Subject: Palletizing robot for tile packing lines

We build packing lines for ceramic tile works and need a floor-standing four-axis palletizing robot arm to go with them. Today two people per shift stack the packs by hand. We would take 150 robots a year.

The robot must carry 120 kg, gripper included, at a reach of 2.4 m from its turning axis to the centre of the tool face. The load may be 800 x 500 mm, with its centre 300 mm below the tool face and 50 mm off its axis. Packs must stay level throughout. Pallets stand all round, so we need a full turn. The tool face must work from 0.3 to 1.4 m above the floor, anywhere between 1.4 and 2.0 m out. The body's turn and the arm's movements should reach 110°/s, and the tool's turn 250°/s. Placing should repeat within ±0.5 mm.

It has to stand on 1.1 x 1.1 m of floor, plugs included, work under a 2.6 m ceiling and weigh no more than 1,400 kg with everything that stands on the floor. Our fitters use M16 floor anchors. Grippers fit ISO 9409-1-125-6-M10 and need 6 bar air and 24 V signals. Our cabinet supplies 380 V three-phase.

The halls are full of abrasive dust, at 5 to 40 °C, and run three shifts. If power fails, the arm must hold its load in any position. After a month switched off it must still know where it stands.

We can pay about 25,000 dollars each, without the cabinet. I understand you have general machining, gear cutting, sheet metal, welding and assembly, with regional suppliers for forgings, mouldings, extrusions, pressings, all kinds of castings, heat treatment, springs and electronics.

The designer's answer:

**What 120 kg at 2.4 m asks**

1. **Load cases.** The payload weighs 1,177 N. With a 1.05 m forearm it asks 1,240 N m of the elbow; with wrist and forearm I estimate 1,950 N m. The shoulder carries all of this at the lower arm's end, about 3,600 N m. The waist is tilted by an estimated 7.6 kN m at rest and 12.6 kN m at the shoulder's peak torque. An emergency stop at full speed is the worst case for the structure.

**Motors low, packs level**

2. **An arm, with its elbow driven from the shoulder.** A gantry needs beams and columns round every pallet, which the 1.1 m floor area excludes. A plain serial arm carries a 29 kg motor and a 33 kg reducer at the elbow, adding 62 x 9.81 x 0.945 = 575 N m to the shoulder. I put both main arm drives on the turret, facing each other. One turns the lower arm. The other turns a 400 mm crank, whose bowed link pulls an equal tail on the forearm.

3. **Rods keep the tool level.** A driven wrist would need a fifth motor, reducer and servo drive. Two levelling rods and an elbow plate form parallelograms from turret to wrist instead, so the tool needs only its own turning drive.

4. **Lengths.** The shoulder stands 260 mm forward of the waist and 676 mm above the floor. The arms are 945 and 1,051 mm long, and the tool axis is 175 mm beyond the wrist. The controller keeps 40° to 160° between the arms, because a flat parallelogram cannot pass torque. At 160° the link already pulls 6,700 / (0.4 x sin 23°) = 43 kN. Its pins therefore have a root of 5 mm radius, to be hardened and ground: 43 kN x 33 mm on 35 mm diameter gives 337 MPa. At the 30 mm bearing shoulder, 43 kN x 19 mm gives 308 MPa on a root of only 0.8 mm. Notch stress and fatigue at both must be worked out before release.

**Drives and the balancer**

5. **A spring takes part of the arm's weight.** The shoulder's 3,600 N m exceeds what the chosen motor gives continuously. A counterweight 0.4 m behind the shoulder would weigh 390 kg and take the robot past 1,400 kg. Two nested springs in a tube pull 7.7 kN at a 0.2 m lever when the arm is low, which removes about 1,540 N m.

6. **Three equal motors, two equal reducers.** This keeps purchasing simple for the price. At 85% efficiency, rounded down:

| Axis | Needed, N m | Motor x ratio | Rated / peak, N m | Speed |
|---|---|---|---|---|
| Waist | acceleration only | 26 x 135 | 2,900 / 4,900 | 128°/s |
| Shoulder | 2,060 at rest | 26 x 132 | 2,900 / 6,700 | 126°/s |
| Elbow | 1,950 at rest | 26 x 132 | 2,900 / 6,700 | 135°/s |
| Tool | 107 | 6.4 x 72 | 390 / 1,000 | 300°/s |

The tool's load has 9.2 kg m² and reaches speed in 0.45 s. For the waist I estimate 1,400 kg m² at full reach, so its peak torque needs about 0.64 s.

**A waist that turns fully and passes the cables**

7. **Hollow cycloidal reducer.** On a plain 400 mm ring gear, 0.1 mm of tooth play becomes 1.2 mm at the tool. The reducer's built-in bearings take 20.5 kN m of tilt. Play in the gears ahead of it is divided by its ratio. A steel sleeve through its middle carries the harness, which twists 260° per metre; its cables allow 360°.

8. **A swinging stop.** Fixed lugs would take their own width out of the turn. A dog on the turret swings 33° either way before it holds against a pin in the base, which leaves all 360°. The pin is soft steel: it bends in a crash and is renewed.

**Pivots in tile dust**

9. **One rod end, used eight times.** Each has two 30 mm taper roller bearings, a lip seal and a closed cap. The elbow and wrist use larger pairs. Spacers are ground to each measured pair for 0.03 mm of preload, since play here would appear at the tool. The motor pinions' seals run at up to 9.8 m/s and are FKM; slow seals are NBR.

**Iron for the arms, steel for the floor**

10. **Ten sand castings.** At 150 a year, patterns cost less than welding, straightening and stress-relieving hollow arms, and far less than permanent moulds of this size. Aluminium would bend about 2.4 times as far in the same section. The base is grey iron; the moving castings are ductile iron because they see tension and shocks, with a stronger grade for the turret and wrist housing. Walls are 13 mm in the lower arm, 12 in the forearm and 20 in the base. Machined cast faces get 3 mm of stock.

11. **A welded floor frame.** A 24 mm S355 plate on 80 mm square tube spreads the anchor rows to 844 mm, against 552 mm across the base's own bolts. Sideways tilt then pulls 12.6 / (4 x 0.844) = 3.7 kN per anchor, and tilt toward a corner about 6.7 kN at the worst one, before weight is counted.

**Making**

- Castings: sand-cast, milled or bored on their seats; seats that must line up are finished in one holding.
- Pivot shafts and pins: turned 42CrMo4, with hardened and ground bearing seats and seal tracks where they need them.
- Gears: turned, hobbed and case-hardened 16MnCr5.
- Caps, spacers, sleeves, motor adapters and tool flange: turned C45.
- Balancer: S355 tube, C45 ends and a chromed 42CrMo4 rod, all turned; its eyes and the wrist plate are milled C45.
- Frame: laser-cut plate and sawn tube, welded, then faced and drilled. Covers and connector plate: laser-cut sheet.
- Harness guard and sleeve liner: printed nylon, since 150 a year does not repay a mould.
- Bought: motors, reducers, bearings, seals, buffers and connectors. The springs come from a maker who can grind, peen and preset them.

**Cables and hoses**

Two plugs and an air union sit at the base's rear. Ten lines climb the waist sleeve. The four for wrist and gripper continue in a clamped conduit, with slack loops at shoulder, elbow and wrist.

**Assembly and service**

1. Bolt the base to its frame; fit cable sleeve, waist reducer and centre gear.
2. Lower the turret on and screw it down from above; fit the waist motor.
3. Join lower arm and crank with their reducers, sling them between the cheeks, then insert adapters and motors from outside.
4. Fit forearm, elbow shaft, link and the bench-built wrist.
5. Fit elbow plate and rods.
6. Fit the balancer, held to length by two jack screws, which are then backed off. They also unload it for service.
7. Fit harness, connector plate and hatch; grease and zero with gauge pins. The encoder cell hangs under the hatch and is changed with the cabinet on.

**Check against the brief**

| Target | Verdict |
|---|---|
| 120 kg | Not yet fully shown. In an emergency stop I estimate 305 MPa in the turret and 312 in the wrist housing. The other castings' iron yields at about 320 in walls up to 30 mm, but at 300 in thicker ones such as the turret's far cheek, which leaves no margin. Both are therefore EN-GJS-600-10, which yields at about 470 and 450: 470 / 312 and 450 / 305 each leave a margin of about 1.5. It costs more, and the foundry has to prove its strength in the thick cheek and, since its high silicon makes it brittle in the cold, its toughness at 5 °C. The other castings' stresses, and the fatigue of all of them, remain to be calculated before patterns are ordered. Strain-gauge the first robot before it works at full load and speed |
| 2.4 m reach | Met: 260 + 1,966 + 175 = 2,401 mm at the 160° limit. A forearm of 1,040 mm would end 10 mm short |
| Packs level | Met, by the rods: they match the arms at 945 and 1,051 mm, and their levers are equal in pairs, 350 and 375 mm |
| Full turn | Met, 360° |
| Tool height 0.3 to 1.4 m | Met; the tightest place is 2.0 m out, where it rises to 1.63 m |
| 110 and 250°/s | Met: slowest main axis 126°/s, tool 300°/s |
| ±0.5 mm | To be tested |
| Floor 1.1 x 1.1 m | Met, 957 x 890 mm with plugs |
| 2.6 m ceiling | Met, 2.24 m at the highest |
| 1,400 kg | Met by estimate, 1,205 kg; weigh the first |
| Anchors, tool face, supplies | Sizes met: 18 mm holes for M16, six M10 on a 125 mm circle, an 8 mm hose for 6 bar, 24 V and 380 V lines. The anchors' pull in an emergency stop, and their hold in the buyer's floor, still need a sum |
| Dust, temperature, three shifts | To be tested. The arm's pivots are sealed. The balancer's rod would carry dust into its bush, so a wiper ring in the balancer's foot, outside the bush, scrapes it off first. For three shifts, the life of bearings, reducers and springs and the motors' heating at 40 °C have to be worked out from the buyer's cycle |
| Holds without power | Met: the shoulder and elbow brakes each give 44 x 132 = 5,808 N m, above 1,950 at the elbow and 3,600 at the shoulder, even without the balancer |
| A month switched off | Met: a month takes 0.4 mA x 730 h = 0.3 Ah, a fraction of an AA lithium cell |
| 25,000 dollars | Not costed; sand castings, shared drives and common rod ends serve it, but suppliers' prices must be added up before release |

Other trade-offs: moved alone, shoulder or elbow may meet a buffer in the arm's crotch before its own range ends. The thick bosses of both arms need chills, and the first castings should be sectioned.

design.py (build123d, millimetres) builds the pieces and their assembly, and ends with product, the parts list, where each made piece names the folder of its shop programs. Its other words: bodies: what moves as one, the first standing still; joins: how the copies of a body hold; joints: a tree, each at 0 in the pose drawn; flexible: thin and springy; stops: copies that meet at the end of a range; loops: pins that close a linkage; couples: gears, screws, belts and cables; followers: pushed along until they touch; springs: their two ends; cables: drawn only; order: each copy with the way it comes from, and how far; show: about six seconds of the product at work; stands: false if it is held, hung or bolted down; mounted: what a wall, door or bench holds; pushed: stays until it is moved on; carries: the load of its use; yearly: how many are made in a year; spec: the ratings, loads, sizes and flows of such a product; drives: what moves each axis; tools: tool points with their payload; unit: two parts of one bought reducer or screw. Part 1 of 4:

FILE: design.py
"""Four-axis palletizing robot: 120 kg, 2.4 m reach, on its floor frame.

A link is drawn in its own frame: X along it, Z along its pivots toward the levelling rods' side, Z = 0 in the arm's middle plane.
A turned profile lists its corners as (diameter, z) or (diameter, z, chamfer), where a negative chamfer is a radius; a seat lists its steps as (diameter, depth).
"""

import functools
import math
from collections import namedtuple

from build123d import *


Bolts = namedtuple("Bolts", "size circle count start length depth")  # metric size, bolt circle, number, first angle, screw length, thread depth
Gear = namedtuple("Gear", "module teeth start end")
Ring = namedtuple("Ring", "bore outer width")  # a ball bearing or a lip seal
Taper = namedtuple("Taper", "bore outer width cone cup")  # a taper roller bearing: its width in all and those of its rings
Motor = namedtuple("Motor", "flange plate spigot spigot_h shaft shaft_l body length cap cap_l bolts key end_screw sockets")
Key = namedtuple("Key", "width height length start shaft_depth hub_depth")
Spring = namedtuple("Spring", "wire outer coils free")
Reducer = namedtuple("Reducer", "carrier case carrier_bolts case_bolts pinion spur journal pins")


def polar(length, angle):
    return length * math.cos(math.radians(angle)), length * math.sin(math.radians(angle))


# ---- Axes and links
FRAME_H = 116
SHOULDER_X, SHOULDER_H = 260, 560  # from the waist axis and from the base's foot
LOWER_ARM, FOREARM = 945, 1051
CRANK, CRANK_ANGLE = 400, 177  # the forearm's tail is the same
HORN, HORN_ANGLE = 350, 144  # the elbow plate's rear arm is the same
LEVER, LEVER_ANGLE = 375, 33  # the elbow plate's front arm and the wrist's
FLANGE_X, FLANGE_DROP = 175, 152  # from the wrist pivot
ARM_ANGLE, BASE_TURN = 95.5, 48
TAIL_AT, HORN_AT, LEVER_AT = polar(CRANK, CRANK_ANGLE), polar(HORN, HORN_ANGLE), polar(LEVER, LEVER_ANGLE)

# ---- Foundry and workshop
DRAFT, POCKET_DRAFT = 1.5, 8
BLEND, SMALL_BLEND = 6, 2.5  # in the inside corners of castings; the small one round low bosses
STOCK = 3  # on cast faces that are machined
LEAD_IN = 0.8
BORE_STOCK = 8  # off a cored bore's diameter
SLIP, WIDE_SLIP = 0.03, 0.04  # off a spigot's diameter: to 130 mm, and above
BEARING_FIT, BALL_FIT, DOWEL_FIT = 0.04, 0.015, 0.03  # the interference of a roller bearing's cup or a bush, a ball bearing's ring and a dowel
CLAMP_HOLE = 9  # castings are screwed to the machine's table through these
PITCH = {3: 0.5, 4: 0.7, 5: 0.8, 6: 1, 8: 1.25, 10: 1.5, 12: 1.75, 16: 2, 20: 2.5}
CLEARANCE = {3: 3.4, 4: 4.5, 5: 5.5, 6: 6.6, 8: 9, 10: 11, 12: 13.5, 16: 17.5, 20: 22}
CORE_DRILL = {3: 2.5, 4: 3.3, 5: 4.2, 6: 5, 8: 6.8, 10: 8.5, 12: 10.2, 16: 14, 20: 17.5}
COUNTERBORE = {4: 8, 5: 9.5, 6: 11, 8: 14.5, 10: 17.5, 12: 20, 20: 36}
HEAD = {3: 5.5, 4: 7, 5: 8.5, 6: 10, 8: 13, 10: 16, 12: 18, 16: 24, 20: 30}  # ISO 4762
HEX_KEY = {3: 2.5, 4: 3, 5: 4, 6: 5, 8: 6, 10: 8, 12: 10, 16: 14, 20: 17}
PORT, PORT_PITCH, PORT_DEPTH = 10, 1, 10  # DIN 906 plugs, M10x1 taper: the grease goes in at one end of each reducer and out at the other
SEAL_RING_T = 1  # DIN 7603 copper rings under the pinions' screws keep the grease out of the keyways
ZERO_D, ZERO_DEPTH = 8, 12  # each axis is zeroed by a gauge pin in two reamed holes: waist 60 degrees to the right, lower arm upright, forearm level

# ---- Motors, with the standard 180 and 100 mm servo flanges
MAIN_MOTOR = Motor(180, 20, 114.3, 4, 35, 65, 156, 230, 128, 45, Bolts(12, 200, 4, 45, 35, 18), Key(10, 8, 40, 14, 5, 3.3), 8, (160, 250))
WRIST_MOTOR = Motor(100, 12, 95, 5, 22, 45, 100, 174, 76, 36, Bolts(8, 115, 4, 45, 25, 16), Key(6, 6, 28, 9, 3.5, 2.8), 6, (120, 190))
SOCKET_D, SOCKET_L, SOCKET_THREAD, PLUG_D, PLUG_L = 23, 14, 10, 28, 42  # M23 power and encoder connectors
SHAFT_THREAD = 22

# The waist's case stands in the base and its carrier turns. Its bearings take 20.5 kN m of tilt: the arm asks 7.6 at rest and 12.6 at the shoulder's peak
WAIST_REDUCER = Reducer(
    [(124, 0, 1), (300, 0, 1), (300, 30), (280, 30), (280, 70), (300, 70), (300, 92), (340, 92, 1), (340, 125, 1), (287, 125), (287, 122.6), (279, 122.6), (279, 125), (270 - WIDE_SLIP, 125), (270 - WIDE_SLIP, 133, 1), (258, 133), (258, 109), (124, 109)],
    [(300.1, 0), (355 - WIDE_SLIP, 0, 1), (355 - WIDE_SLIP, 4), (350.2, 4), (350.2, 8), (355 - WIDE_SLIP, 8), (355 - WIDE_SLIP, 15), (440, 15, 1), (440, 55, 1), (355, 55), (355, 91, 1), (300.1, 91), (300.1, 69.95), (280.1, 69.95), (280.1, 30.05), (300.1, 30.05)],
    Bolts(12, 310, 24, 0, 50, 21), Bolts(12, 390, 16, 11.25, 50, 26), Gear(1.5, 78, 110, 124), Gear(1.5, 45, 110, 124), 32, 60)
# In the others the carrier stands still at z = 0 and the case turns
ARM_REDUCER = Reducer(
    [(36, 6), (110, 6), (110, 0, 1), (119, 0), (119, 2.4), (127, 2.4), (127, 0), (205, 0, 1), (205, 35), (189, 35), (189, 60), (205, 60), (205, 84, 1), (36, 84)],
    [(205.1, 6), (245, 6, 1), (245, 16), (290, 16, 1), (290, 41, 1), (245 - WIDE_SLIP, 41), (245 - WIDE_SLIP, 50), (240.2, 50), (240.2, 54), (245 - WIDE_SLIP, 54), (245 - WIDE_SLIP, 60), (232, 60), (232, 87, 1), (182, 87), (182, 84.5), (205.1, 84.5), (205.1, 59.95), (189.1, 59.95), (189.1, 35.05), (205.1, 35.05)],
    Bolts(12, 160, 12, 0, 70, 24), Bolts(12, 268, 12, 15, 45, 23), Gear(1.5, 18, 86, 104), Gear(1.5, 54, 88, 102), 28, 44)
WRIST_REDUCER = Reducer(
    [(38, -4), (52 - SLIP, -4, 0.5), (52 - SLIP, 0), (55.4, 0), (55.4, 1.6), (61, 1.6), (61, 0), (110, 0, 1), (110, 22), (102, 22), (102, 36), (110, 36), (110, 46, 1), (38, 46)],
    [(110.1, 3), (165, 3, 1), (165, 28, 0.5), (126 - SLIP, 28), (126 - SLIP, 34), (122.8, 34), (122.8, 36.8), (126 - SLIP, 36.8), (126 - SLIP, 47, 1), (110.1, 47), (110.1, 35.95), (102.1, 35.95), (102.1, 22.05), (110.1, 22.05)],
    Bolts(10, 76, 6, 30, 25, 16), Bolts(6, 146, 12, 15, 30, 15), Gear(1.5, 18, 46, 60), Gear(1.5, 27, 48, 58), 14, 48)
WAIST_TOP, WAIST_CASE_FLANGE, ARM_CASE_FLANGE, WRIST_CASE_FLANGE = 125, (15, 55), (16, 41), (3, 28)
WAIST_O_RING, ARM_O_RING, WRIST_O_RING, SLEEVE_O_RING = (350, 3, 6), (240, 3, 52), (122.6, 2, 35.4), (71, 3, -21)  # bore, cord, z; all are squeezed by a fifth
WAIST_CARRIER_O_RING, ARM_CARRIER_O_RING, WRIST_CARRIER_O_RING = (280, 3, 124.1), (120, 3, 0.9), (56, 2, 0.6)  # in the carriers' faces, where grease holds them while the joint is closed
BACKLASH = 0.1

# ---- Rod ends: z from the face of the boss that carries the pin
# Here and at elbow and wrist, the spacer between the cones is turned long, and its faces are ground to the gap measured on its own pair of bearings, for 0.03 of preload
SPACER_STOCK = 0.45  # on each face: the bearings' widths make the gap up to 0.7 longer than drawn
END_BEARING, END_SEAL = Taper(30, 55, 17, 17, 13), Ring(35, 48, 7)  # 32006: its cage has 3 mm to the seal, and 48 across in the housing and 36 on the pin to clear
EYE_GAP, EYE_W, EYE_CORE, EYE_LIP = 14, 56, 40, 2
END_SHOULDER, END_SPACER, END_WASHER = 26, 4, 8  # the washer bridges the pin's end and bears on the cone alone
BUTTON_HEAD, BUTTON_HEAD_H, BUTTON_KEY = 17.5, 5.5, 6  # its screw is ISO 7380 M10, class 10.9, tightened to 40 N m with threadlocker; the low head clears the cap
ROOT = 0.8  # the radius at the shoulders of pins and shafts, under the bearings' own; their seats and seal tracks are hardened and ground
END_TOP = END_SHOULDER + 2 * END_BEARING.width + END_SPACER
EYE_SEAT = [(END_BEARING.outer, EYE_GAP + EYE_W - END_SHOULDER), (END_SEAL.outer, EYE_W - EYE_LIP)]
COLLAR_D, COLLAR_T, PIN_D, PIN_SPIGOT = 72, 12, 35, 24
PIN_SEAT = [(PIN_D, PIN_SPIGOT + 3)]
COLLAR_BOLTS, END_CAP_BOLTS, END_BOLT = Bolts(6, 57, 6, 0, 16, 14), Bolts(5, 67, 4, 45, 16, 12), Bolts(10, 0, 1, 0, 30, 24)
JOURNAL = [(END_SEAL.bore, END_SHOULDER, 0.5), (END_BEARING.bore, END_SHOULDER, -ROOT), (END_BEARING.bore, END_TOP - 1, 1), (0, END_TOP - 1)]
COLLAR_PIN = [(0, -PIN_SPIGOT), (PIN_D - SLIP, -PIN_SPIGOT, 1), (PIN_D - SLIP, 0, -ROOT), (COLLAR_D, 0, 0.5), (COLLAR_D, COLLAR_T, 1), (END_SEAL.bore, COLLAR_T, -ROOT), *JOURNAL]
# The link's two pins hold up the forearm, with 43 kN at the elbow's peak. Their spigots are pressed in, and their screws' 350 kN hold 52 kN by friction and twice the moment
LINK_COLLAR_D, LINK_COLLAR_T, LINK_SPIGOT_D, LINK_ROOT, LINK_BOLTS = 92, 20, 40, 5, Bolts(10, 68, 8, 22.5, 30, 23)
LINK_PIN_SEAT, LINK_FACE_D, LINK_RISE = [(LINK_SPIGOT_D - DOWEL_FIT, PIN_SPIGOT + 3)], 100, LINK_COLLAR_T - COLLAR_T  # their z = 0 lies that far over the boss
LINK_PIN = [(0, -LINK_RISE - PIN_SPIGOT), (LINK_SPIGOT_D, -LINK_RISE - PIN_SPIGOT, 1), (LINK_SPIGOT_D, -LINK_RISE, -ROOT), (LINK_COLLAR_D, -LINK_RISE, 0.5), (LINK_COLLAR_D, COLLAR_T, 1), (END_SEAL.bore, COLLAR_T, -LINK_ROOT), *JOURNAL]
THROUGH_BOSS = 31  # the top rod's rear pin goes through the elbow plate
THROUGH_PIN = [(0, -THROUGH_BOSS - COLLAR_T), (COLLAR_D, -THROUGH_BOSS - COLLAR_T, 1.5), (COLLAR_D, -THROUGH_BOSS, 0.5), (END_SEAL.bore, -THROUGH_BOSS, -ROOT), *JOURNAL]
CAP_T = 12
END_CAP = [(49, -6), (55 - SLIP, -6, 0.5), (55 - SLIP, 0), (80, 0, 0.5), (80, CAP_T, 1.5), (0, CAP_T), (0, 8.5), (49, 8.5)]
END_SPACER_RING = [(30.2, 0), (41, 0, 0.3), (41, END_SPACER, 0.3), (30.2, END_SPACER)]
END_WASHER_RING = [(CLEARANCE[10], 0), (36, 0, 0.5), (36, END_WASHER, 0.5), (CLEARANCE[10], END_WASHER)]

# ---- Harness
POWER_D, SIGNAL_D, HOSE_D, CONDUIT_D = 12, 7, 8, 28  # the wrist's lines run in a corrugated polyamide conduit, size 23
CLIP_W, CLIP_T, CLIP_SCREW, CLIP_DEPTH = 15, 2.5, 26, 10
# The crank dips to 28 mm over the turret's drum. A guard there leads the elbow motor's cables under it in a tunnel, and its fence keeps all others on the far side
GUARD_T, GUARD_TUNNEL, GUARD_H, GUARD_NEAR, GUARD_FOOT = 3, (-32, 78), 18, -66, 22  # from the waist axis and the drum's top
GUARD_FENCE, GUARD_FENCE_H, GUARD_BOLT, GUARD_WASHER_T = ((-90, 110), (3, 7)), 60, Bolts(6, 0, 1, 0, 12, 10), 1.6
GUARD_SCREWS = [(end + way * (GUARD_T + GUARD_FOOT / 2), -35) for end, way in zip(GUARD_TUNNEL, (-1, 1))]

# ---- Floor frame
FRAME_L, FRAME_W, FRAME_X, FRAME_T, FRAME_STOCK, FRAME_BAND = 880, 790, -70, 24, 1, 660  # a band is faced, and drilled, after welding
FRAME_HOLES = [(FRAME_X + x, y) for x in (340, -340) for y in (360, -360)]
BEAM, BEAM_WALL, BEAM_R = 80, 5, 10
SOLE_L, SOLE_W, SOLE_T, SOLE_IN, SOLE_HOLE, SOLE_HOLES = 220, 130, 12, 15, 18, [(75, 42), (-75, 42)]  # for M16 floor anchors

# ---- Base: X toward the middle of the waist's range
BASE_R, BASE_H, BASE_SLOPE, BASE_WALL = 292, 215, 8, 20
BASE_TAIL, BASE_TAIL_W = 445, 150  # the skirt runs out to the rear
BASE_SWEEP = [(-30, BASE_H), (-250, 160), (-460, 22)]  # and falls along this curve
FOOT_HALF, FOOT_H = 305, 28
LUG_AT, LUG_SIDE, LUG_H, LUG_TOP, LIFTING_THREAD = 272, 88, 80, 32, 20  # the four corners take M20 eyebolts, to sling the robot by
LUGS = [(i * LUG_AT, j * LUG_AT) for i in (1, -1) for j in (1, -1)]
BOX_REAR, BOX_FRONT, BOX_HALF, BOX_H, BOX_SLOPE = 460, 150, 165, 238, 13  # connector housing
WELL_D, WELL_LAND, WELL_BOSS, WAIST_SEAT = 446, 412, 560, 150  # the waist reducer stands in a well, over a sump for its grease
CASE_SEAT, SUMP, WELL_UNDERSIDE, SLEEVE_PAD, SLEEVE_FACE = WAIST_SEAT + WAIST_CASE_FLANGE[0], 137, 117, 118, 140
WAIST_PILOT_SEAT, SLEEVE_PILOT = [(355, 17)], [(76, SLEEVE_FACE - WELL_UNDERSIDE + 1)]
WELL_DRAINS, SUMP_DRAIN, SUMP_DRAIN_L = Bolts(8, 431, 4, 45, 0, 0), (90, 273, SUMP + 5), 104
ANCHORS = [(x, y) for x in (190, -190) for y in (276, -276)] + [(276, 190), (276, -190)]
ANCHOR_LENGTH, ANCHOR_SPOT = 50, 3  # tightened to 550 N m, or 170 kN; their threads in the frame's plate yield at 260
BASE_DOWELS, DOWEL_D, DOWEL_L = [(120, 288), (120, -288)], 12, 40  # the second is a diamond pin, which leaves their distance free
# The waist's stop is a mild steel pin in a bay of the connector housing. At full load, reach and speed the waist brings 3.6 kJ; the pin takes 4.5 as it bends, before the dog could ride over it, and is then renewed
STOP_PIN_R, STOP_PIN_D, STOP_PIN_SEAT, STOP_PIN_TOP, STOP_PIN_BOSS = 268, 40, 104, 276, 46
STOP_PIN_AT, STOP_BAY_FLOOR, STOP_BAY_REAR, STOP_BAY_W = (-STOP_PIN_R, 0), 200, 293, 170  # the bay leaves the pin 76 mm to bend in
STOP_PIN, STOP_PIN_BORE = [(0, STOP_PIN_SEAT), (STOP_PIN_D, STOP_PIN_SEAT, 2), (STOP_PIN_D, STOP_PIN_TOP, 3), (0, STOP_PIN_TOP)], [(STOP_PIN_D - BALL_FIT, STOP_BAY_FLOOR - STOP_PIN_SEAT)]
STOP_PIN_SCREW = Bolts(8, 0, 1, 0, 25, 32)  # the pin's fit is light, to spare the socket; a set screw, reached through the connector window, keeps it in
STOP_PIN_SCREW_FACE = Plane((-STOP_PIN_R - STOP_PIN_D / 2 - STOP_PIN_SCREW.length, 0, 150), x_dir=(0, 1, 0), z_dir=(-1, 0, 0))
ZERO_POST_R, ZERO_POST_D, ZERO_POST_L, ZERO_POST_SEAT, ZERO_POST_BOSS = 242, 16, 63, 20, (15, 4)  # the post brings the waist's zero hole up under the turret's
ZERO_POST_FACE, WAIST_ZERO_AT = Plane((0, -ZERO_POST_R, BASE_H + ZERO_POST_BOSS[1])), polar(ZERO_POST_R, -30)
ZERO_POST = [(0, -ZERO_POST_SEAT), (ZERO_POST_D, -ZERO_POST_SEAT, 1), (ZERO_POST_D, ZERO_POST_L - ZERO_POST_SEAT, 1), (0, ZERO_POST_L - ZERO_POST_SEAT)]
PANEL_W, PANEL_H, PANEL_T, PANEL_Z, PANEL_WINDOW = 184, 184, 4, 134, 144
GASKET_T, PANEL_GAP, PANEL_SPACER_D, SPACER_GRIP, LOCK_WASHER_T = 8, 5, 10, 0.4, 0.7  # the plate is screwed down on six spacers, and the foam takes up the cast face
PANEL_SCREWS = [(x, y) for x in (82, -82) for y in (82, 0, -82)]
PANEL = Plane((PANEL_Z * math.tan(math.radians(BOX_SLOPE)) - BOX_REAR, 0, PANEL_Z), x_dir=(0, -1, 0), z_dir=(-polar(1, BOX_SLOPE)[0], 0, polar(1, BOX_SLOPE)[1]))
INLETS, INLET_CUT, INLET_SCREWS = [(0, 40), (0, -40)], (82, 35), [(x, y) for x in (51.5, -51.5) for y in (16, -16)]  # bulkhead housings, size 16B
INLET_L, INLET_W, INLET_FLANGE, INLET_H, LEVERS_W, HOOD_L, HOOD_H, GLAND_D, GLAND_L = 113, 43, 4, 29, 57, 93, 72, 44, 38
AIR_AT, AIR_D, EARTH_AT, LUG_T = (58, 0), 16, (-58, 0), 1.5
TIE_BAR, TIE_BAR_SLOT, TIE_BAR_SLOTS, TIE_BAR_POSTS, TIE_BAR_POST_L = (88, 66), (72, 16), [(0, 17), (0, -17)], [(28, 0), (-28, 0)], 30  # strain relief behind the inlets
HATCH = Plane((-341, 0, BOX_H), x_dir=(0, 1, 0), z_dir=(0, 0, 1))  # the encoders' cell hangs under a cover of its own and is changed with the cabinet on
HATCH_SIZE, HATCH_WINDOW, HATCH_SCREWS, HATCH_BOLT = (130, 84), (96, 50), [(x, y) for x in (56, -56) for y in (33, -33)], Bolts(6, 0, 1, 0, 16, 14)
HATCH_GASKET_T, HATCH_GAP = 2, 1.7
BOARD_L, BOARD_W, BOARD_T, STANDOFF = 86, 40, 1.6, 15
BOARD_HOLES, BOARD_SOCKET = [(x, y) for x in (38, -38) for y in (15, -15)], (0, -14)
CELL_AT, CELL_PEGS = (0, 8), [(-23.25, 6), (23.25, -6)]  # a holder for one AA cell

# ---- Waist gearing: z from the reducer's seat, but the pinion's down from its motor's face
CENTRE_WHEEL, WAIST_PINION = Gear(2.5, 86, 149, 169), Gear(2.5, 22, 94, 118)
CENTRE_BEARING, SLEEVE_SEAL, WAIST_SEAL = Ring(70, 90, 10), Ring(70, 90, 10), Ring(65, 85, 10)  # 6814
CENTRE_BORE = CENTRE_BEARING.outer - BALL_FIT
CENTRE_GEAR = [(CENTRE_BORE, 110, 0.5), (120, 110), (120, 124), (110, 124), (110, 149), (220, 149), (220, 169), (CENTRE_BORE, 169, 0.5), (CENTRE_BORE, 159), (84, 159), (84, 120), (CENTRE_BORE, 120)]
SLEEVE_FLANGE, SLEEVE_FLANGE_T, SLEEVE_GROOVE, SLEEVE_TOP = SLEEVE_FACE - WAIST_SEAT, 8, (71.2, -23, -19), 192
SLEEVE = [(58, -33, 2), (76 - SLIP, -33, 1), (76 - SLIP, SLEEVE_FLANGE), (112, SLEEVE_FLANGE, 0.5), (112, SLEEVE_FLANGE + SLEEVE_FLANGE_T, 0.5), (76, SLEEVE_FLANGE + SLEEVE_FLANGE_T), (76, 110, 0.5), (70, 110), (70, SLEEVE_TOP, 1.5), (58, SLEEVE_TOP, 2)]
LINER = [(54, -36), (57.3, -36, 0.6), (57.3, SLEEVE_TOP), (69, SLEEVE_TOP), (69, SLEEVE_TOP + 3, 1), (54, SLEEVE_TOP + 3, 2)]  # it keeps the twisting harness off the steel, and ends flush with the turret's drum
SLEEVE_BOLTS, CLIP_GROOVE = Bolts(6, 95, 4, 45, 20, 14), (67, 169, 2.65)  # DIN 471 70 x 2.5
WAIST_MOTOR_R, WAIST_MOTOR_ANGLE, WAIST_MOTOR_H = 135, 108, 140  # from the waist axis and the turret's underside
WAIST_MOTOR_AT = polar(WAIST_MOTOR_R, WAIST_MOTOR_ANGLE)
WAIST_PINION_BLANK = [(35, 6, 1), (65, 6, 1), (65, 73, 2), (47, 73), (47, 94), (60, 94), (60, 118), (14.5, 118), (14.5, 82), (9, 82), (9, 65), (42, 65), (42, 59), (35, 59)]
WAIST_PINION_SCREW = 35

# ---- Turret, about the shoulder axis
CHEEK_IN, CHEEK_WEB, CHEEK_RIM, CHEEK_OUT, CHEEK_R, BOSS_R = 150, 168, 196, 200, 156, 47
DECK, DRUM_D, DRUM_TOP_D, DRUM_RIM, DRUM_H = -285, 364, 270, 42, 70
ON_DECK = Plane((-SHOULDER_X, DECK, 0), x_dir=(1, 0, 0), z_dir=(0, 1, 0))  # the waist axis
SPRING_AT = (0, 200)  # the balancer's pivot
CHEEK_TOP = 250  # both cheeks end in a flat to stand on
NEAR_CHEEK = [(0, 0, CHEEK_R), (*HORN_AT, BOSS_R + 2), (-292, 78, -60), (-262, -62, -30), (-262, -205, 92), (-332, -250, 28), (8, -248, 30)]
FAR_CHEEK = [(0, 0, CHEEK_R), (156, 176, -70), (45, 215, 40), (-45, 215, 40), (-156, 176, -70), (0, 0, CHEEK_R), (-232, -104, -60), (-300, -205, 40), (-332, -250, 28), (8, -248, 30)]
NEAR_RIBS = [((-240, 122), (-100, 58)), ((-240, -104), (-100, -104)), ((-40, -130), (-72, -280)), ((-205, -104), (-205, -280))]
FAR_ROOT, SADDLE_BLEND = ((-50, -200), 185), 15  # the far cheek carries the lower arm's tilt: it is solid within this circle, and blended into the saddle
NEAR_WINDOW, FAR_WINDOW, WINDOW_SIZE = (-130, -188), (-104, -190), (70, 52)  # for the motors' cables
# Buffers of shoulder and elbow: they lie on both flanks of a saddle on the trough's front wall, and a lug meets each a degree past its axis's range
SHOULDER_RANGE, ELBOW_RANGE, OVERRUN = (-40, 85), (-20, 120), 1  # from upright, and below level
BUFFER, BUFFER_FOOT, BUFFER_SCREWS, BUFFER_BOLT = (90, 32, 36), 6, [(28, 0), (-28, 0)], Bolts(8, 0, 1, 0, 16, 13)
STOP_R, STOP_ANGLES, STOP_Z, STOP_LUG_R, STOP_LUG_W, STOP_LUG_OUT = 173, (265, 309), (-56, 58), 189, 30, 103
SADDLE = [Plane((*polar(STOP_R, angle), 0), x_dir=(0, 0, 1), z_dir=(*polar(way, angle - 90), 0)).offset(-BUFFER[2]) for angle, way in zip(STOP_ANGLES, (1, -1))]
SADDLE_EDGES = [tuple(flank.from_local_coords((0, y)))[:2] for flank in SADDLE[::-1] for y in (22, -21)]
TROUGH = [(-160, -276, 6), (24, -276, 28), (*SADDLE_EDGES[0], 4), (*SADDLE_EDGES[1], 3), (*SADDLE_EDGES[2], 3), (*SADDLE_EDGES[3], 4), (42, -202, 8), (12, -246, 14), (-160, -246, 6)]
ARM_LUGS = (STOP_ANGLES[0] - 90 + SHOULDER_RANGE[0] - OVERRUN, STOP_ANGLES[1] - 90 + SHOULDER_RANGE[1] + OVERRUN)
CRANK_LUGS = (STOP_ANGLES[0] - CRANK_ANGLE + ELBOW_RANGE[0] - OVERRUN, STOP_ANGLES[1] - CRANK_ANGLE + ELBOW_RANGE[1] + OVERRUN)
ARM_ZERO_AT, CRANK_ZERO_AT = (165, -60), tuple(Vector(STOP_R - 2, -STOP_LUG_W / 2).rotate(Axis.Z, CRANK_LUGS[0]))[:2]
CHEEK_ZEROS = [tuple(Vector(*at).rotate(Axis.Z, angle))[:2] for at, angle in [(CRANK_ZERO_AT, CRANK_ANGLE), (ARM_ZERO_AT, 90)]]
# The waist's dog hangs through a slot in the trough's floor. The base's pin swings it aside against the slot's end, so that the waist has its whole turn
DOG_PLANE, DOG_L, DOG_W, DOG_T, DOG_SWING = Plane((STOP_PIN_R - SHOULDER_X, -214, 0), x_dir=(0, 0, -1), z_dir=(1, 0, 0)), 104, 36, 24, 33
DOG_SLOT, DOG_FORK_W, DOG_FORK, DOG_PAD = 30, 44, (-48, 38), (25, 38, 2)  # a cone on each side of the slot: its top, its foot and its stock
DOG_GAP = DOG_T + 0.5  # milled between the cones; the dog is ground to its thickness, and the screw bears on the fork and not on the dog
DOG_PIVOT, DOG_SHOULDER, DOG_BOLT = 20, 60, Bolts(16, 0, 1, 0, 22, DOG_FORK[1] - DOG_FORK[0])
TURRET_FEET, TURRET_FOOT_D = [(-320, -255), (-190, -255)], 40  # on the far cheek, to stand on
TURRET_LUGS = [((20, 88), (-278, -260), (50, 110)), ((-405, -340), (-245, -190), (110, 165))]  # X, Y and Z spans: the front lug, and the one for lifting
TURRET_EYE, TURRET_EYE_BOLT = Plane((-372, TURRET_LUGS[1][1][1], 130), x_dir=(1, 0, 0), z_dir=(0, 1, 0)), Bolts(16, 0, 1, 0, 0, 28)  # for an eyebolt
TURRET_SIDE_HOLES = [(-205, 165), (-190, -40), (-285, -132), (-10, -178)]
TURRET_FLOOR_HOLES = [(-392, 145), (-10, 118), (-10, -118), (-100, 128), (-100, -128), (-58, 0)]  # X and Z
GEAR_ROOM_H, CASE_CORE, SLEEVE_CORE = 52, 262, 68
GEAR_ROOM = [(0, -STOCK - 1), (CASE_CORE, -STOCK - 1), (CASE_CORE, 12), (234, 12), (234, GEAR_ROOM_H, 4), (SLEEVE_CORE, GEAR_ROOM_H), (SLEEVE_CORE, DRUM_H + 1), (0, DRUM_H + 1)]
WAIST_CARRIER_SEAT, SLEEVE_SEAT = [(270, 10)], [(SLEEVE_SEAL.outer, 12), (76, DRUM_H - GEAR_ROOM_H + 1)]
DRUM_SCREWS, DRUM_SCREW_SEAT = [polar(WAIST_REDUCER.carrier_bolts.circle / 2, 15 * k) for k in (*range(-3, 4), *range(10, 15))], 32  # in front and behind, where a driver reaches them from above
WAIST_COLUMN, PINION_ROOM, WAIST_MOTOR_PAD = 112, 72, 28
WAIST_MOTOR_SEAT = [(MAIN_MOTOR.spigot, 6), (WAIST_SEAL.outer, 20)]
DRUM_FILL, DRUM_FILL_L = (-70, -70), 20
TURRET_CLIP = (95, -154, 30)  # on the far cheek's back: the way down its straight, Z, and the conduit's lean to the far side

# ---- Shoulder and elbow drives: z inward from the motor's face
ADAPTER_D, ADAPTER_T, ADAPTER_HUB, ADAPTER_L = 252, 30, 196, 84
MOTOR_FACE, CARRIER_FACE = CHEEK_OUT + ADAPTER_T, CHEEK_OUT + ADAPTER_T - ADAPTER_L
PINION_SEAL = Ring(55, 72, 8)
ADAPTER = [(MAIN_MOTOR.spigot, 0, 0.8), (ADAPTER_D, 0, 2), (ADAPTER_D, ADAPTER_T, 0.5), (ADAPTER_HUB - WIDE_SLIP, ADAPTER_T), (ADAPTER_HUB - WIDE_SLIP, ADAPTER_L, 1), (110 - SLIP, ADAPTER_L), (110 - SLIP, ADAPTER_L + 5, 1),
           (62, ADAPTER_L + 5, 0.5), (62, 16), (PINION_SEAL.outer, 16), (PINION_SEAL.outer, 6, 0.8), (MAIN_MOTOR.spigot, 6)]
ADAPTER_SEAT, ADAPTER_BOLTS, CARRIER_SINK = [(ADAPTER_HUB, CHEEK_OUT - CHEEK_IN + 1)], Bolts(10, 226, 12, 0, 40, 24), 34
ADAPTER_DRAIN, ADAPTER_DRAIN_L = (255, ADAPTER_D / 2 + 0.1, 21.5), 97
PIN_DOWEL, PIN_DOWEL_L, ADAPTER_DOWELS = 8, 24, [polar(113, 75), polar(80, 105)]  # they clock the adapter to the cheek, and the reducer to the adapter
DIAMOND_HEAD, DIAMOND_LAND, DIAMOND_WAIST = 7.98, 1.6, 6  # each stands beside a pilot, so it is a diamond pin, pressed in with its lands along the bolt circle
ADAPTER_DOWEL_SEATS = list(zip(ADAPTER_DOWELS, (ADAPTER_T, ADAPTER_L), (-1, 1)))  # place, joint face, and the way that the head points
ARM_PINION_BLANK = [(35, 6, 1), (55, 6, 1), (55, 75, 2), (30, 75), (30, 150), (23, 150), (23, 170), (30, 170), (30, 188), (14.5, 188), (14.5, 127), (9, 127), (9, 65), (42, 65), (42, 59), (35, 59)]
ARM_PINION_SCREW = 80
HUB_R, HUB_FACE, HUB_FLOOR, HUB_CORE = 150, 105, 38, 238  # of arm and crank, round their reducers
HUB_SEAT, HUB_PORT_Z, HUB_PORT_L, ARM_PORT, CRANK_PORT = [(245, 22)], 75, 34, 90, 180  # the angles of the filling plugs
SUPPORT_BEARING, SUPPORT_BOLTS, SUPPORT_PILOT, SUPPORT_CORE = Ring(50, 110, 27), Bolts(8, 74, 4, 45, 16, 13), [(PIN_D, 12)], 90  # 6310
SUPPORT_BOSS_R, SUPPORT_FACE_D, SUPPORT_END = 72, 150, -STOCK - SUPPORT_BEARING.width
# The two reducers fix arm and crank lengthwise, so the support shaft floats in its bearing; their four pilots leave it 0.08 off at worst, which its C4 play and its slip fit take
SUPPORT_SHAFT = [(0, SUPPORT_END), (50 - SLIP, SUPPORT_END, 1), (50 - SLIP, -2), (58, -2), (58, 0), (94, 0, 0.5), (94, 14, 0.5), (PIN_D - SLIP, 14), (PIN_D - SLIP, 24, 1), (0, 24)]

# ---- Lower arm
ARM_OUTLINE = [(0, 0, 92), (420, 751, 900), (LOWER_ARM, 0, 88), (420, 709, -700)]
ARM_HALF, ARM_PARTING, ARM_WALL, ARM_EDGE = 122, -30, 13, 18
ARM_CROWN = [(-120, 62), (120, 63), (300, 76), (450, 102), (600, 118), (800, ARM_HALF), (1060, ARM_HALF)]  # narrower at the foot, beside the crank
FORK_IN, FORK_BOSS_IN, FORK_OUT, FORK_DEPTH, FORK_BOSS_R = 92, 78, 125, 150, 72
ARM_ROOM, ARM_NOTCH_R = (60, LOWER_ARM - FORK_DEPTH - ARM_WALL), STOP_LUG_R + 4
ARM_NOTCH_BLENDS = (14, 8)  # in the corners of the notches for crank and turret, where the neck is stressed most
ARM_NECK_PADS, ARM_NECK_PAD_D = [(85, -585), (310, 505)], 1000  # centres of the two arcs that double the neck's front and back walls inside
ARM_WINDOW = ((235, 355), (-92, 12))  # at the back, for the core
ARM_BACK_CLIPS = [(-2, 0, -88), (9.8, 110, -86)]  # the conduit's clamps: the angle on the hollow curve, the way on along the tangent, and Z
ARM_HOLES = [(445, -68), (525, -40), (605, -18), (862, 0)]  # under the name plate and the elbow plate
SUPPORT_SEAT = [(SUPPORT_BEARING.outer - BALL_FIT, SUPPORT_BEARING.width), (96, SUPPORT_BEARING.width + 2)]
NAME_PLATE, NAME_PLATE_T = [(-118, -58), (92, -26), (122, 48), (-72, 18)], 1.5
NAME_PLATE_ON = Plane((527, -35, 107), x_dir=(polar(1, 6)[0], 0, polar(1, 6)[1]), z_dir=(-polar(1, 6)[1], 0, polar(1, 6)[0]))

# ---- Crank and bowed link
CRANK_OUTLINE = [(0, 0, HUB_R), (262, -150, -135), (CRANK, 0, BOSS_R + 2), (90, -390, 530)]
CRANK_LOW, CRANK_PARTING, CRANK_WEB, CRANK_HIGH, LINK_SEAT = 2, 30, 44, 60, 53  # as deep as the lower arm and the link leave room for, since the link pulls beside it
CRANK_PAD, CRANK_HOLLOW, CRANK_HOLES = 14, (124, 18), [(185, -10), (175, 85), (310, 35)]
LINK_BOW, LINK_DEPTH, LINK_THICK, LINK_RIM, LINK_WEB = 100, 58, 46, 13, 26
LINK_R = (LOWER_ARM ** 2 / 4 + LINK_BOW ** 2) / (2 * LINK_BOW)
LINK_HOLES = [(LOWER_ARM / 2 + polar(LINK_R, a)[0], LINK_BOW - LINK_R + polar(LINK_R, a)[1]) for a in (71, 83, 97, 109)]

# ---- Forearm, about the elbow
FOREARM_OUTLINE = [(0, 0, 88), (250, -110, -168), (335, -1443, -1500), (FOREARM, 0, 59), (60, -2590, 2800), (45, -485, 700), (*TAIL_AT, 50), (-235, -135, -165)]
FOREARM_CROWN = [(-470, 47), (-250, 58), (0, 67), (300, 66), (700, 64), (1120, 64)]  # wide to its end, so that the wrist's motor passes between its walls
FOREARM_EDGE, FOREARM_WALL, FOREARM_ROOM = 36, 12, (-470, 976)
FOREARM_PANEL, FOREARM_PANEL_FLOOR = [(-88, 128, 10), (72, 155, 14)], 61  # sunk in both sides, as is the flute
FLUTE, FLUTE_W, FLUTE_FLOOR, FLUTE_TILT = [(205, 130), (560, 102), (950, 16)], 34, 62.5, 0.1
FOREARM_WINDOWS, FOREARM_WINDOW_W = [((-290, -220), (-20, 60)), ((260, 345), (10, 85))], 52  # X and Y spans of those below
MOTOR_BAY, MOTOR_BAY_W = ((763, 956), (35, 150)), 108  # open on top, for that motor when the forearm hangs past plumb
FOREARM_CLIPS, NOSE_RECESS = [(340, 128, -69), (715, 80, -67)], (65, 47)  # on the far side
FOREARM_PADS, FOREARM_PAD_D, FOREARM_PAD_TOP, FOREARM_PAD_BOLT = [(x, 0) for x in (60, 140)], 30, 223, Bolts(10, 0, 1, 0, 0, 12)  # on its back, for the user's valves or blower
FOREARM_HOLES = [(-120, 82), (125, 82), (-215, 112), (930, 22)]  # three of them behind the elbow plate
ELBOW_HUB_R, ELBOW_HUB, WRIST_HUB_R, WRIST_HUB, TAIL_BOSS_R = 80, 72, 55, 50, 48
# Two more buffers lie in the lower arm's crotch. The forearm's hollow curves meet them 2 degrees past the angles that the controller allows between the arms
FOLD_RANGE, FOLD_OVERRUN, FOLD_ANGLES, FOLD_BOSS = (40, 160), 2, (-22, 50), (100, 40, 26)
FOLD_STOPS = [Plane(Vector(x, y).rotate(Axis.Z, between - 180) + Vector(LOWER_ARM, 0), x_dir=(0, 0, 1), z_dir=(*polar(1, angle), 0)).offset(-r - BUFFER[2] - 0.8)
              for (x, y, r), between, angle in zip([FOREARM_OUTLINE[1], FOREARM_OUTLINE[-1]], [FOLD_RANGE[0] - FOLD_OVERRUN, FOLD_RANGE[1] + FOLD_OVERRUN], FOLD_ANGLES)]

# ---- Elbow pivot, inside
ELBOW_BEARING, ELBOW_SEAL, ELBOW_SHOULDER = Taper(60, 110, 23.75, 22, 19), Ring(80, 110, 10), 34  # 30212
ELBOW_BACK = ELBOW_SHOULDER + ELBOW_BEARING.width
ELBOW_SEAT, ELBOW_WAIST = [(ELBOW_BEARING.outer - BEARING_FIT, ELBOW_HUB - ELBOW_SHOULDER)], 98
FORK_SEAT, ELBOW_BOLTS, ELBOW_FLANGE_T = [(ELBOW_SEAL.bore, FORK_OUT - FORK_BOSS_IN + 1)], Bolts(10, 106, 6, 0, 35, 24), 14
PLATE_BEARING, PLATE_SEAL = Taper(50, 90, 21.75, 20, 17), Ring(60, 90, 8)  # 30210
PLATE_HUB_IN, PLATE_FIRST, PLATE_RIB, PLATE_HUB_OUT = 130, 140, 5, 194
PLATE_LAST = PLATE_FIRST + 2 * PLATE_BEARING.width + PLATE_RIB
PLATE_SEAT_IN = [(PLATE_BEARING.outer - BEARING_FIT, PLATE_FIRST + PLATE_BEARING.width - PLATE_HUB_IN)]
PLATE_SEAT_OUT = [(PLATE_BEARING.outer - BEARING_FIT, PLATE_HUB_OUT - PLATE_LAST + PLATE_BEARING.width), (80, PLATE_HUB_OUT - PLATE_FIRST - PLATE_BEARING.width + 1)]
LOCKNUT = Ring(50, 70, 11)  # KMK10, M50x1.5
ELBOW_SHAFT = [*[(d, -CHEEK_OUT - z, *rest) for d, z, *rest in JOURNAL[::-1]], (END_SEAL.bore, -CHEEK_OUT - COLLAR_T, -ROOT), (64, -CHEEK_OUT - COLLAR_T, 3), (64, -FORK_OUT - ELBOW_FLANGE_T, -ROOT), (128, -FORK_OUT - ELBOW_FLANGE_T, 1),
               (128, -FORK_OUT, 0.5), (80 - SLIP, -FORK_OUT, -ROOT), (80 - SLIP, -ELBOW_BACK, 1.5), (60, -ELBOW_BACK, -ROOT), (60, 112, 1), (50, 112, -ROOT), (50, PLATE_LAST + 12, 1.2), (0, PLATE_LAST + 12)]
ELBOW_GAP, ELBOW_COLLAR = ELBOW_BACK - ELBOW_BEARING.cone, 92  # the collar holds the spacer near the middle of the hub until the shaft comes
ELBOW_SPACER = [(60.2, -ELBOW_GAP, 1.5), (70, -ELBOW_GAP, 0.5), (70, -10), (ELBOW_COLLAR, -10, 1), (ELBOW_COLLAR, 10, 1), (70, 10), (70, ELBOW_GAP, 0.5), (60.2, ELBOW_GAP, 1.5)]
PLATE_SPACER = [(50.2, PLATE_FIRST + PLATE_BEARING.cone), (60, PLATE_FIRST + PLATE_BEARING.cone, 0.5), (60, PLATE_LAST - PLATE_BEARING.cone, 0.5), (50.2, PLATE_LAST - PLATE_BEARING.cone)]
ELBOW_THREAD = (PLATE_LAST - 3, PLATE_LAST + 12)
ELBOW_SLEEVE = [(60.05, ELBOW_BACK, 0.5), (80 - SLIP, ELBOW_BACK, 1.5), (80 - SLIP, FORK_OUT + 2, 1), (60, FORK_OUT + 2), (60, PLATE_FIRST, 0.8), (50.05, PLATE_FIRST), (50.05, 114), (60.05, 114)]
HUB_CAP = [(76, -3), (90 - SLIP - BEARING_FIT, -3, 0.5), (90 - SLIP - BEARING_FIT, 0), (140, 0, 0.5), (140, CAP_T, 2), (64, CAP_T), (60, CAP_T - 2), (0, CAP_T - 2), (0, 7.5), (76, 7.5)]
HUB_CAP_BOLTS = Bolts(6, 116, 6, 30, 16, 14)

# ---- Elbow plate and levelling rods
PLATE_OUTLINE = [(0, 0, 88), (441, -178, -350), (*LEVER_AT, BOSS_R), (15, 440, -330), (*HORN_AT, BOSS_R), (-389, -132, -300)]
PLATE_LOW, PLATE_PARTING, PLATE_HIGH, PLATE_WEB, PLATE_RIM = 159, 172, 191, 177, 13
PLATE_SPINE_W, PLATE_SPINE_H = 48, 11  # the rear rod pulls beside the plate, so a spine on its back runs from the hub to that rod's pin
PLATE_CORE, THROUGH_SEAT = 73, [(PIN_D + SLIP, CHEEK_OUT - PLATE_LOW + 1)]
PLATE_HOLES = [(-200, 148), (-112, 78), (118, 72), (215, 146)]
EYE_R, TOP_EYE_R, EYE_FLAT = 40, 47, 10  # the flats are for the vise
ROD_END, ROD_WAIST, ROD_THICK, ROD_EDGE = 32, 19, 38, 12  # half depth at the eyes and in the middle

# ---- Wrist, about its pivot
WRIST_HALF, WRIST_IN, WRIST_EAR_IN, WRIST_EAR_OUT, WRIST_SEAT = 85, 68, 55, 92, -33  # the top rod passes beside the ear when the forearm rises to its buffer
WRIST_NEAR = [(0, 0, 61), (266, -42, 18), (*LEVER_AT, 56), (-30, 305, -235)]
WRIST_FAR = [(0, 0, 61), (266, -42, 18), (292, 45, 22), (150, 370, -320)]
WRIST_WINDOW = [(134, 66, 14), (284, 66, 14), (312, 128, 10), (246, 158, 20), (208, 156, 20)]
WRIST_RIM, WRIST_FIELD, WRIST_OPENING = 12, 80, ((6, 36), (-30, 30))  # the near cheek is sunk inside a rim; Y and Z spans of the opening in the front wall
WRIST_FRONT = [(246, -29, 4), (289, -29, 4), (317, 52, 5), (303, 56, 5), (284, -1, 8), (246, -1, 4)]
WRIST_AIR, WRIST_SOCKET, WRIST_CLIP = (270, 10), (254, 41), (160, 38, 2 - WRIST_HALF)  # the gripper's air and signals, and the conduit's last clamp, on the far cheek
WRIST_RIB = [(70, -29, 4), (104, -29, 4), (104, -1, 4), (86, -1, 4), (70, -20, 4)]
# The top rod pulls beside the near cheek, so a gusset inside that cheek runs from the front wall up to the pin's boss
WRIST_GUSSET_AT, WRIST_GUSSET_ANGLE, WRIST_GUSSET_T = (308, 51), 80, 12
WRIST_GUSSET = [(-2, 14, 2), (130, 62, 2), (130, 74, 2), (-2, 74, 2)]  # the way along it, and Z
WRIST_GUSSET_PLANE = Plane((*WRIST_GUSSET_AT, 0), x_dir=(*polar(1, WRIST_GUSSET_ANGLE), 0), z_dir=(*polar(1, WRIST_GUSSET_ANGLE - 90), 0))
WRIST_BEARING, WRIST_SEAL, WRIST_BACK = Taper(40, 80, 19.75, 18, 16), Ring(50, 80, 8), 39  # 30208
WRIST_HUB_SEAT, WRIST_WAIST = [(WRIST_BEARING.outer - BEARING_FIT, WRIST_HUB - WRIST_BACK + WRIST_BEARING.width)], 70
WRIST_EAR_SEAT, WRIST_END = [(WRIST_SEAL.bore, WRIST_EAR_OUT - WRIST_EAR_IN + 1)], 62

WRIST_SHAFT = [(0, -WRIST_EAR_OUT - CAP_T), (112, -WRIST_EAR_OUT - CAP_T, 2), (112, -WRIST_EAR_OUT, 0.5), (50 - SLIP, -WRIST_EAR_OUT, -ROOT), (50 - SLIP, -WRIST_BACK, 1), (40, -WRIST_BACK, -ROOT), (40, WRIST_END, 2), (0, WRIST_END)]
WRIST_SLEEVE = [(40.05, WRIST_BACK, 0.5), (50 - SLIP, WRIST_BACK, 1), (50 - SLIP, WRIST_END + 13, 0.5), (13.5, WRIST_END + 13), (13.5, WRIST_END + 1), (40.05, WRIST_END + 1)]
WRIST_GAP, WRIST_COLLAR = WRIST_BACK - WRIST_BEARING.cone, 67
WRIST_SPACER = [(40.2, -WRIST_GAP, 1.5), (50, -WRIST_GAP, 0.5), (50, -8), (WRIST_COLLAR, -8, 1), (WRIST_COLLAR, 8, 1), (50, 8), (50, WRIST_GAP, 0.5), (40.2, WRIST_GAP, 1.5)]
WRIST_CAP = [(0, -4), (50 - SLIP, -4, 0.5), (50 - SLIP, 0), (118, 0, 0.5), (118, CAP_T, 2), (0, CAP_T)]
WRIST_BOLT, WRIST_EAR_BOLTS = Bolts(12, 0, 1, 0, 35, 25), Bolts(6, 92, 6, 30, 16, 14)
WRIST_PLATE, WRIST_PLATE_SCREWS, WRIST_PLATE_DOWELS = (206, 132, 27), [(x, y) for x in (86, -86) for y in (48, -48)], [(90, 24), (-90, 24)]
WRIST_PLATE_BOLT, DOWEL_DEPTH = Bolts(10, 0, 1, 0, 35, 22), 14
WRIST_MOTOR_SEAT, WRIST_CARRIER_SEAT, WRIST_CARRIER_SINK = [(WRIST_MOTOR.spigot, 6), (END_SEAL.outer, 13), (40, WRIST_PLATE[2] + 1)], [(52, 5)], 16.5
WRIST_PINION_BLANK = [(22, 7, 0.5), (35, 7, 0.5), (35, 50, 1.5), (23, 50), (23, 73), (30, 73), (30, 87), (11, 87), (11, 59), (6.6, 59), (6.6, 45), (28, 45), (28, 39), (22, 39)]
WRIST_PINION_SCREW = 25
TOOL_FLANGE_H = FLANGE_DROP + WRIST_SEAT - WRIST_PLATE[2] - WRIST_CASE_FLANGE[1]
TOOL_FLANGE = [(80, 0, 0.8), (160, 0, 1), (160, 10), (165, 10, 0.5), (165, TOOL_FLANGE_H, 0.5), (126, TOOL_FLANGE_H, 0.8), (126, 30), (0, 30), (0, 8), (80, 8)]  # ISO 9409-1-125-6-M10
TOOL_BOLTS, TOOL_DOWEL = Bolts(10, 125, 6, 30, 0, 18), (10, 12)
# The wrist's grease goes in through the flange, under the reducer, and out through the plate, under the pinion's seal
TOOL_PORT, TOOL_PORT_L = Plane((0, 82.6, 37), x_dir=(0, 0, 1), z_dir=(0, 1, 0)), 22
WRIST_VENT, WRIST_VENT_L = Plane((WRIST_PLATE[0] / 2, 0, -18.5), x_dir=(0, 1, 0), z_dir=(1, 0, 0)), 85
FLANGE_ZEROS = [Plane(at, x_dir=(0, 1, 0), z_dir=(1, 0, 0)) for at in [(WRIST_PLATE[0] / 2, 24, -16), (82.6, 0, 54)]]  # in the fronts of the wrist's plate and of the flange, for a gauge with two pins
FLANGE_ZERO_DEPTH = 8

# ---- Spring balancer: z from its upper pivot toward the lower one
BALANCER_D, BALANCER_BORE, BALANCER_THREAD, TUBE_THREAD, BALANCER_TOP, BALANCER_BOTTOM = 170, 150, 152, 21, 80, 660
NECK, NECK_W, NECK_BLEND, STUD = 68, 44, 12, Bolts(20, 0, 1, 0, 22, 25)
RELIEF, STUD_RELIEF, TUBE_RELIEF = 5, 16.4, 149  # DIN 76, where the threads end
NECK_FACE = Plane((NECK, 0, EYE_W / 2), x_dir=(0, 1, 0), z_dir=(1, 0, 0))
BALANCER_TUBE = [(BALANCER_THREAD, BALANCER_TOP, 0.5), (BALANCER_D, BALANCER_TOP, 0.5), (BALANCER_D, BALANCER_BOTTOM, 0.5), (BALANCER_THREAD, BALANCER_BOTTOM, 0.5), (BALANCER_THREAD, BALANCER_BOTTOM - TUBE_THREAD), (BALANCER_BORE, BALANCER_BOTTOM - TUBE_THREAD),
                 (BALANCER_BORE, BALANCER_TOP + TUBE_THREAD), (BALANCER_THREAD, BALANCER_TOP + TUBE_THREAD)]
BALANCER_HEAD = [(0, NECK - STUD.length), (STUD.size, NECK - STUD.length, 1.8), (STUD.size, NECK - RELIEF), (STUD_RELIEF, NECK - RELIEF), (STUD_RELIEF, NECK), (BALANCER_D, NECK, 3), (BALANCER_D, BALANCER_TOP, 0.5),
                 (TUBE_RELIEF, BALANCER_TOP), (TUBE_RELIEF, BALANCER_TOP + RELIEF), (BALANCER_THREAD, BALANCER_TOP + RELIEF), (BALANCER_THREAD, BALANCER_TOP + 18, 1.5), (90, BALANCER_TOP + 18), (90, BALANCER_TOP + 4), (0, BALANCER_TOP + 4)]
SPRING_SEAT, SPRING_SPIGOT, SPIGOT_L = BALANCER_BOTTOM - 18, 87, 10  # the spigot centres the inner spring
ROD_WIPER, WIPER_LIP, WIPER_SEAT = Ring(30, 40, 7), 3, BALANCER_BOTTOM + 3  # its lip stands 1 out of the foot, since the lower eye comes within 5 of it
BALANCER_FOOT = [(38 - BEARING_FIT, SPRING_SEAT - SPIGOT_L, 0.5), (SPRING_SPIGOT, SPRING_SEAT - SPIGOT_L, 3), (SPRING_SPIGOT, SPRING_SEAT), (BALANCER_THREAD, SPRING_SEAT, 1.5), (BALANCER_THREAD, BALANCER_BOTTOM - RELIEF), (TUBE_RELIEF, BALANCER_BOTTOM - RELIEF), (TUBE_RELIEF, BALANCER_BOTTOM),
                 (BALANCER_D, BALANCER_BOTTOM, 0.5), (BALANCER_D, BALANCER_BOTTOM + 12, 3), (ROD_WIPER.outer, BALANCER_BOTTOM + 12, 0.5), (ROD_WIPER.outer, WIPER_SEAT), (38 - BEARING_FIT, WIPER_SEAT)]
SPANNER_HOLES, PISTON_VENTS = Bolts(10, 110, 2, 0, 0, 8), Bolts(10, 52, 4, 0, 0, 0)
JACKS, JACK_BACK, JACK_NUT_H = Bolts(12, 120, 2, 0, 60, 30), 20, 10.8  # set screws, threaded from end to end: run in against the piston, they take the springs' load off the eyes for fitting and service; then they are backed off and locked
GUIDE_BUSH = [(30.06, -4), (46, -4), (46, 0), (38, 0), (38, 30, 0.5), (30.06, 30)]
SPRING_ROD_D, SPRING_ROD_L, PISTON_T = 29.92, 544, 20  # over its chrome the rod is 30 e8, and the bush closes to 30 H7 as it is pressed in
SPRING_ROD = [(0, -PISTON_T - 26), (20, -PISTON_T - 26, 1.8), (20, 0), (SPRING_ROD_D, 0, 0.5), (SPRING_ROD_D, SPRING_ROD_L, 1), (STUD_RELIEF, SPRING_ROD_L), (STUD_RELIEF, SPRING_ROD_L + RELIEF), (STUD.size, SPRING_ROD_L + RELIEF),
              (STUD.size, SPRING_ROD_L + STUD.length, 1.8), (0, SPRING_ROD_L + STUD.length)]
GUIDE_FLANGE, GUIDE_BORE, GUIDE_L = 4, 70, 240
PISTON = [(20.1, -PISTON_T, 0.5), (149.7, -PISTON_T, 2), (149.7, 0, 1), (GUIDE_BORE + 0.1, 0), (GUIDE_BORE + 0.1, GUIDE_FLANGE, 0.5), (32, GUIDE_FLANGE), (32, 0), (20.1, 0, 0.8)]
SPRING_GUIDE = [(GUIDE_BORE, 0, 0.8), (112, 0, 0.5), (112, GUIDE_FLANGE, 0.5), (SPRING_SPIGOT, GUIDE_FLANGE), (SPRING_SPIGOT, GUIDE_L, 4), (GUIDE_BORE, GUIDE_L)]  # it keeps the inner spring straight, and off the outer one
OUTER_SPRING, INNER_SPRING = Spring(14, 146, 15, 760), Spring(10, 109, 21, 820)
SPRING_SPAN = Vector(*SPRING_AT) - Vector(*polar(LOWER_ARM, ARM_ANGLE))  # from pivot to pivot
PISTON_AT = SPRING_SPAN.length - NECK - SPRING_ROD_L
SPRING_FITTED = round(SPRING_SEAT - PISTON_AT, 2)


# ---- Outlines and cast bodies

def belt(circles, inset=0):
    """The outline that a belt takes round circles (x, y, r), anticlockwise; a negative r is a hollow curve."""
    circles = [(Vector(x, y), r - inset) for x, y, r in circles]
    normals = [math.atan2((b - a).Y, (b - a).X) - math.acos((r - s) / (b - a).length) for (a, r), (b, s) in zip(circles, circles[1:] + circles[:1])]
    on = lambda k, angle: circles[k][0] + Vector(math.cos(angle), math.sin(angle)) * circles[k][1]
    edges = []
    for k, (_, r) in enumerate(circles):
        turn = (normals[k] - normals[k - 1]) % math.tau - math.tau * (r < 0)
        edges.append(Edge.make_three_point_arc(on(k, normals[k - 1]), on(k, normals[k - 1] + turn / 2), on(k, normals[k])))
        edges.append(Edge.make_line(on(k, normals[k]), on((k + 1) % len(circles), normals[k])))
    return Face(Wire(edges))


def rounded(corners):
    """A polygon of corners (x, y, radius), anticlockwise."""
    circles = []
    for k, (x, y, r) in enumerate(corners):
        back, on = [(Vector(*corners[j % len(corners)][:2]) - Vector(x, y)).normalized() for j in (k - 1, k + 1)]
        centre = Vector(x, y) + (back + on) * (r / abs(on.cross(back).Z))
        circles.append((centre.X, centre.Y, math.copysign(r, on.cross(back).Z)))
    return belt(circles)


def oblong(xs, ys, r):
    return rounded([(xs[0], ys[0], r), (xs[1], ys[0], r), (xs[1], ys[1], r), (xs[0], ys[1], r)])


def about(centre, size):
    return centre - size / 2, centre + size / 2


def disc(at, r):
    return Face(Wire.make_circle(r, Plane((*at, 0))))


def panels(circles, rim, corner, rounds=(), ribs=()):
    """The fields inside an outline's rim, between its bosses (at, r) and its ribs (from, to), with round corners."""
    spared = [disc(at, r + corner) for at, r in rounds] + [belt([(*end, rim / 2 + corner) for end in rib]) for rib in ribs]
    return [Face(field.outer_wire().offset_2d(corner)) for field in belt(circles, rim + corner).cut(*spared).faces() if field.area > 400]


def drafted(face, start, end, edge=0, draft=DRAFT):
    """A face drawn from Z = start to Z = end, narrowing by the draft, with its far edge rounded."""
    way = math.copysign(1, end - start)
    with BuildPart() as body:
        extrude((face if face.normal_at().Z * way > 0 else -face).translate((0, 0, start)), abs(end - start) / math.cos(math.radians(draft)) + 1, taper=draft)
        split(bisect_by=Plane.XY.offset(end), keep=Keep.BOTTOM if way > 0 else Keep.TOP)
        if edge:
            fillet(body.faces().sort_by(Axis.Z)[-1 if way > 0 else 0].edges(), edge)
    return body.part.solid()


def slab(face, low, parting, high, edge=0):
    """A cast body, drafted both ways from its parting."""
    return drafted(face, parting, high, edge).fuse(drafted(face, parting, low, edge))


def crowned(face, parting, crown, edge):
    """Half a cast body, from its parting up to a side that follows the curve through crown's points (x, z)."""
    far = max(z for _, z in crown) + 10
    with BuildPart() as body:
        add(drafted(face, parting, far))
        with BuildSketch(Plane.XZ.offset(-500)):
            with BuildLine():
                Spline(*crown)
                Polyline(crown[-1], (crown[-1][0], far + 1), (crown[0][0], far + 1), crown[0])
            make_face()
        extrude(amount=1000, mode=Mode.SUBTRACT)
        fillet(body.faces().filter_by(GeomType.EXTRUSION)[0].edges(), edge)
    return body.part.solid()


def pockets(fields, top, floor):
    """What is sunk into a cast side between its ribs."""
    return [drafted(field, top, floor, 4, POCKET_DRAFT) for field in fields]


def prism(face, low, high):
    return Solid.extrude(face.translate((0, 0, low)), (0, 0, high - low))


def cored(at, d, low, parting, high):
    """The sand that forms a hole through a boss, narrowest at the parting."""
    flare = lambda z: d + 2 * abs(z - parting) * math.tan(math.radians(2))
    return spun([(0, low - 1), (flare(low), low - 1), (d, parting), (flare(high), high + 1), (0, high + 1)]).translate((*at, 0))


# ---- Turned bodies, seats and holes

def corners_of(profile):
    """A turned profile as points (radius, z), with its chamfers."""
    points = []
    for k, (d, z, *size) in enumerate(profile):
        here = Vector(d / 2, z)
        ways = [(Vector(profile[j % len(profile)][0] / 2, profile[j % len(profile)][1]) - here).normalized() for j in (k - 1, k + 1)]
        points += [(round(p.X, 4), round(p.Y, 4)) for p in ([here + way * size[0] for way in ways] if size and size[0] > 0 else [here])]
    return points


def section(profile):
    return Face(Wire.make_polygon([(r, 0, z) for r, z in corners_of(profile)]))


def spun(profile):
    return Solid.revolve(section(profile), 360, Axis.Z)


def face_at(at, z, way=1):
    """A face that looks along +Z, or with way = -1 along -Z."""
    return Plane((*at, z), x_dir=(1, 0, 0), z_dir=(0, 0, way))


def radial(angle, r, z):
    return Plane((*polar(r, angle), z), x_dir=(0, 0, 1), z_dir=(*polar(1, angle), 0))


def seat(steps, faced=0):
    """What is cut for a stepped bore under z = 0, with its lead-in, and for the face round it."""
    mouth = steps[0][0] + 2 * LEAD_IN
    top = [(0, STOCK + 1), (max(faced, mouth), STOCK + 1), *[(faced, 0)] * bool(faced), (mouth, 0)]
    walls = [point for (d, depth), above in zip(steps, [LEAD_IN, *(depth for _, depth in steps)]) for point in ((d, -above), (d, -depth))]
    return spun([*top, *walls, (0, -steps[-1][1])])


def drill_depth(size, depth):
    return depth + 3 * PITCH[size]
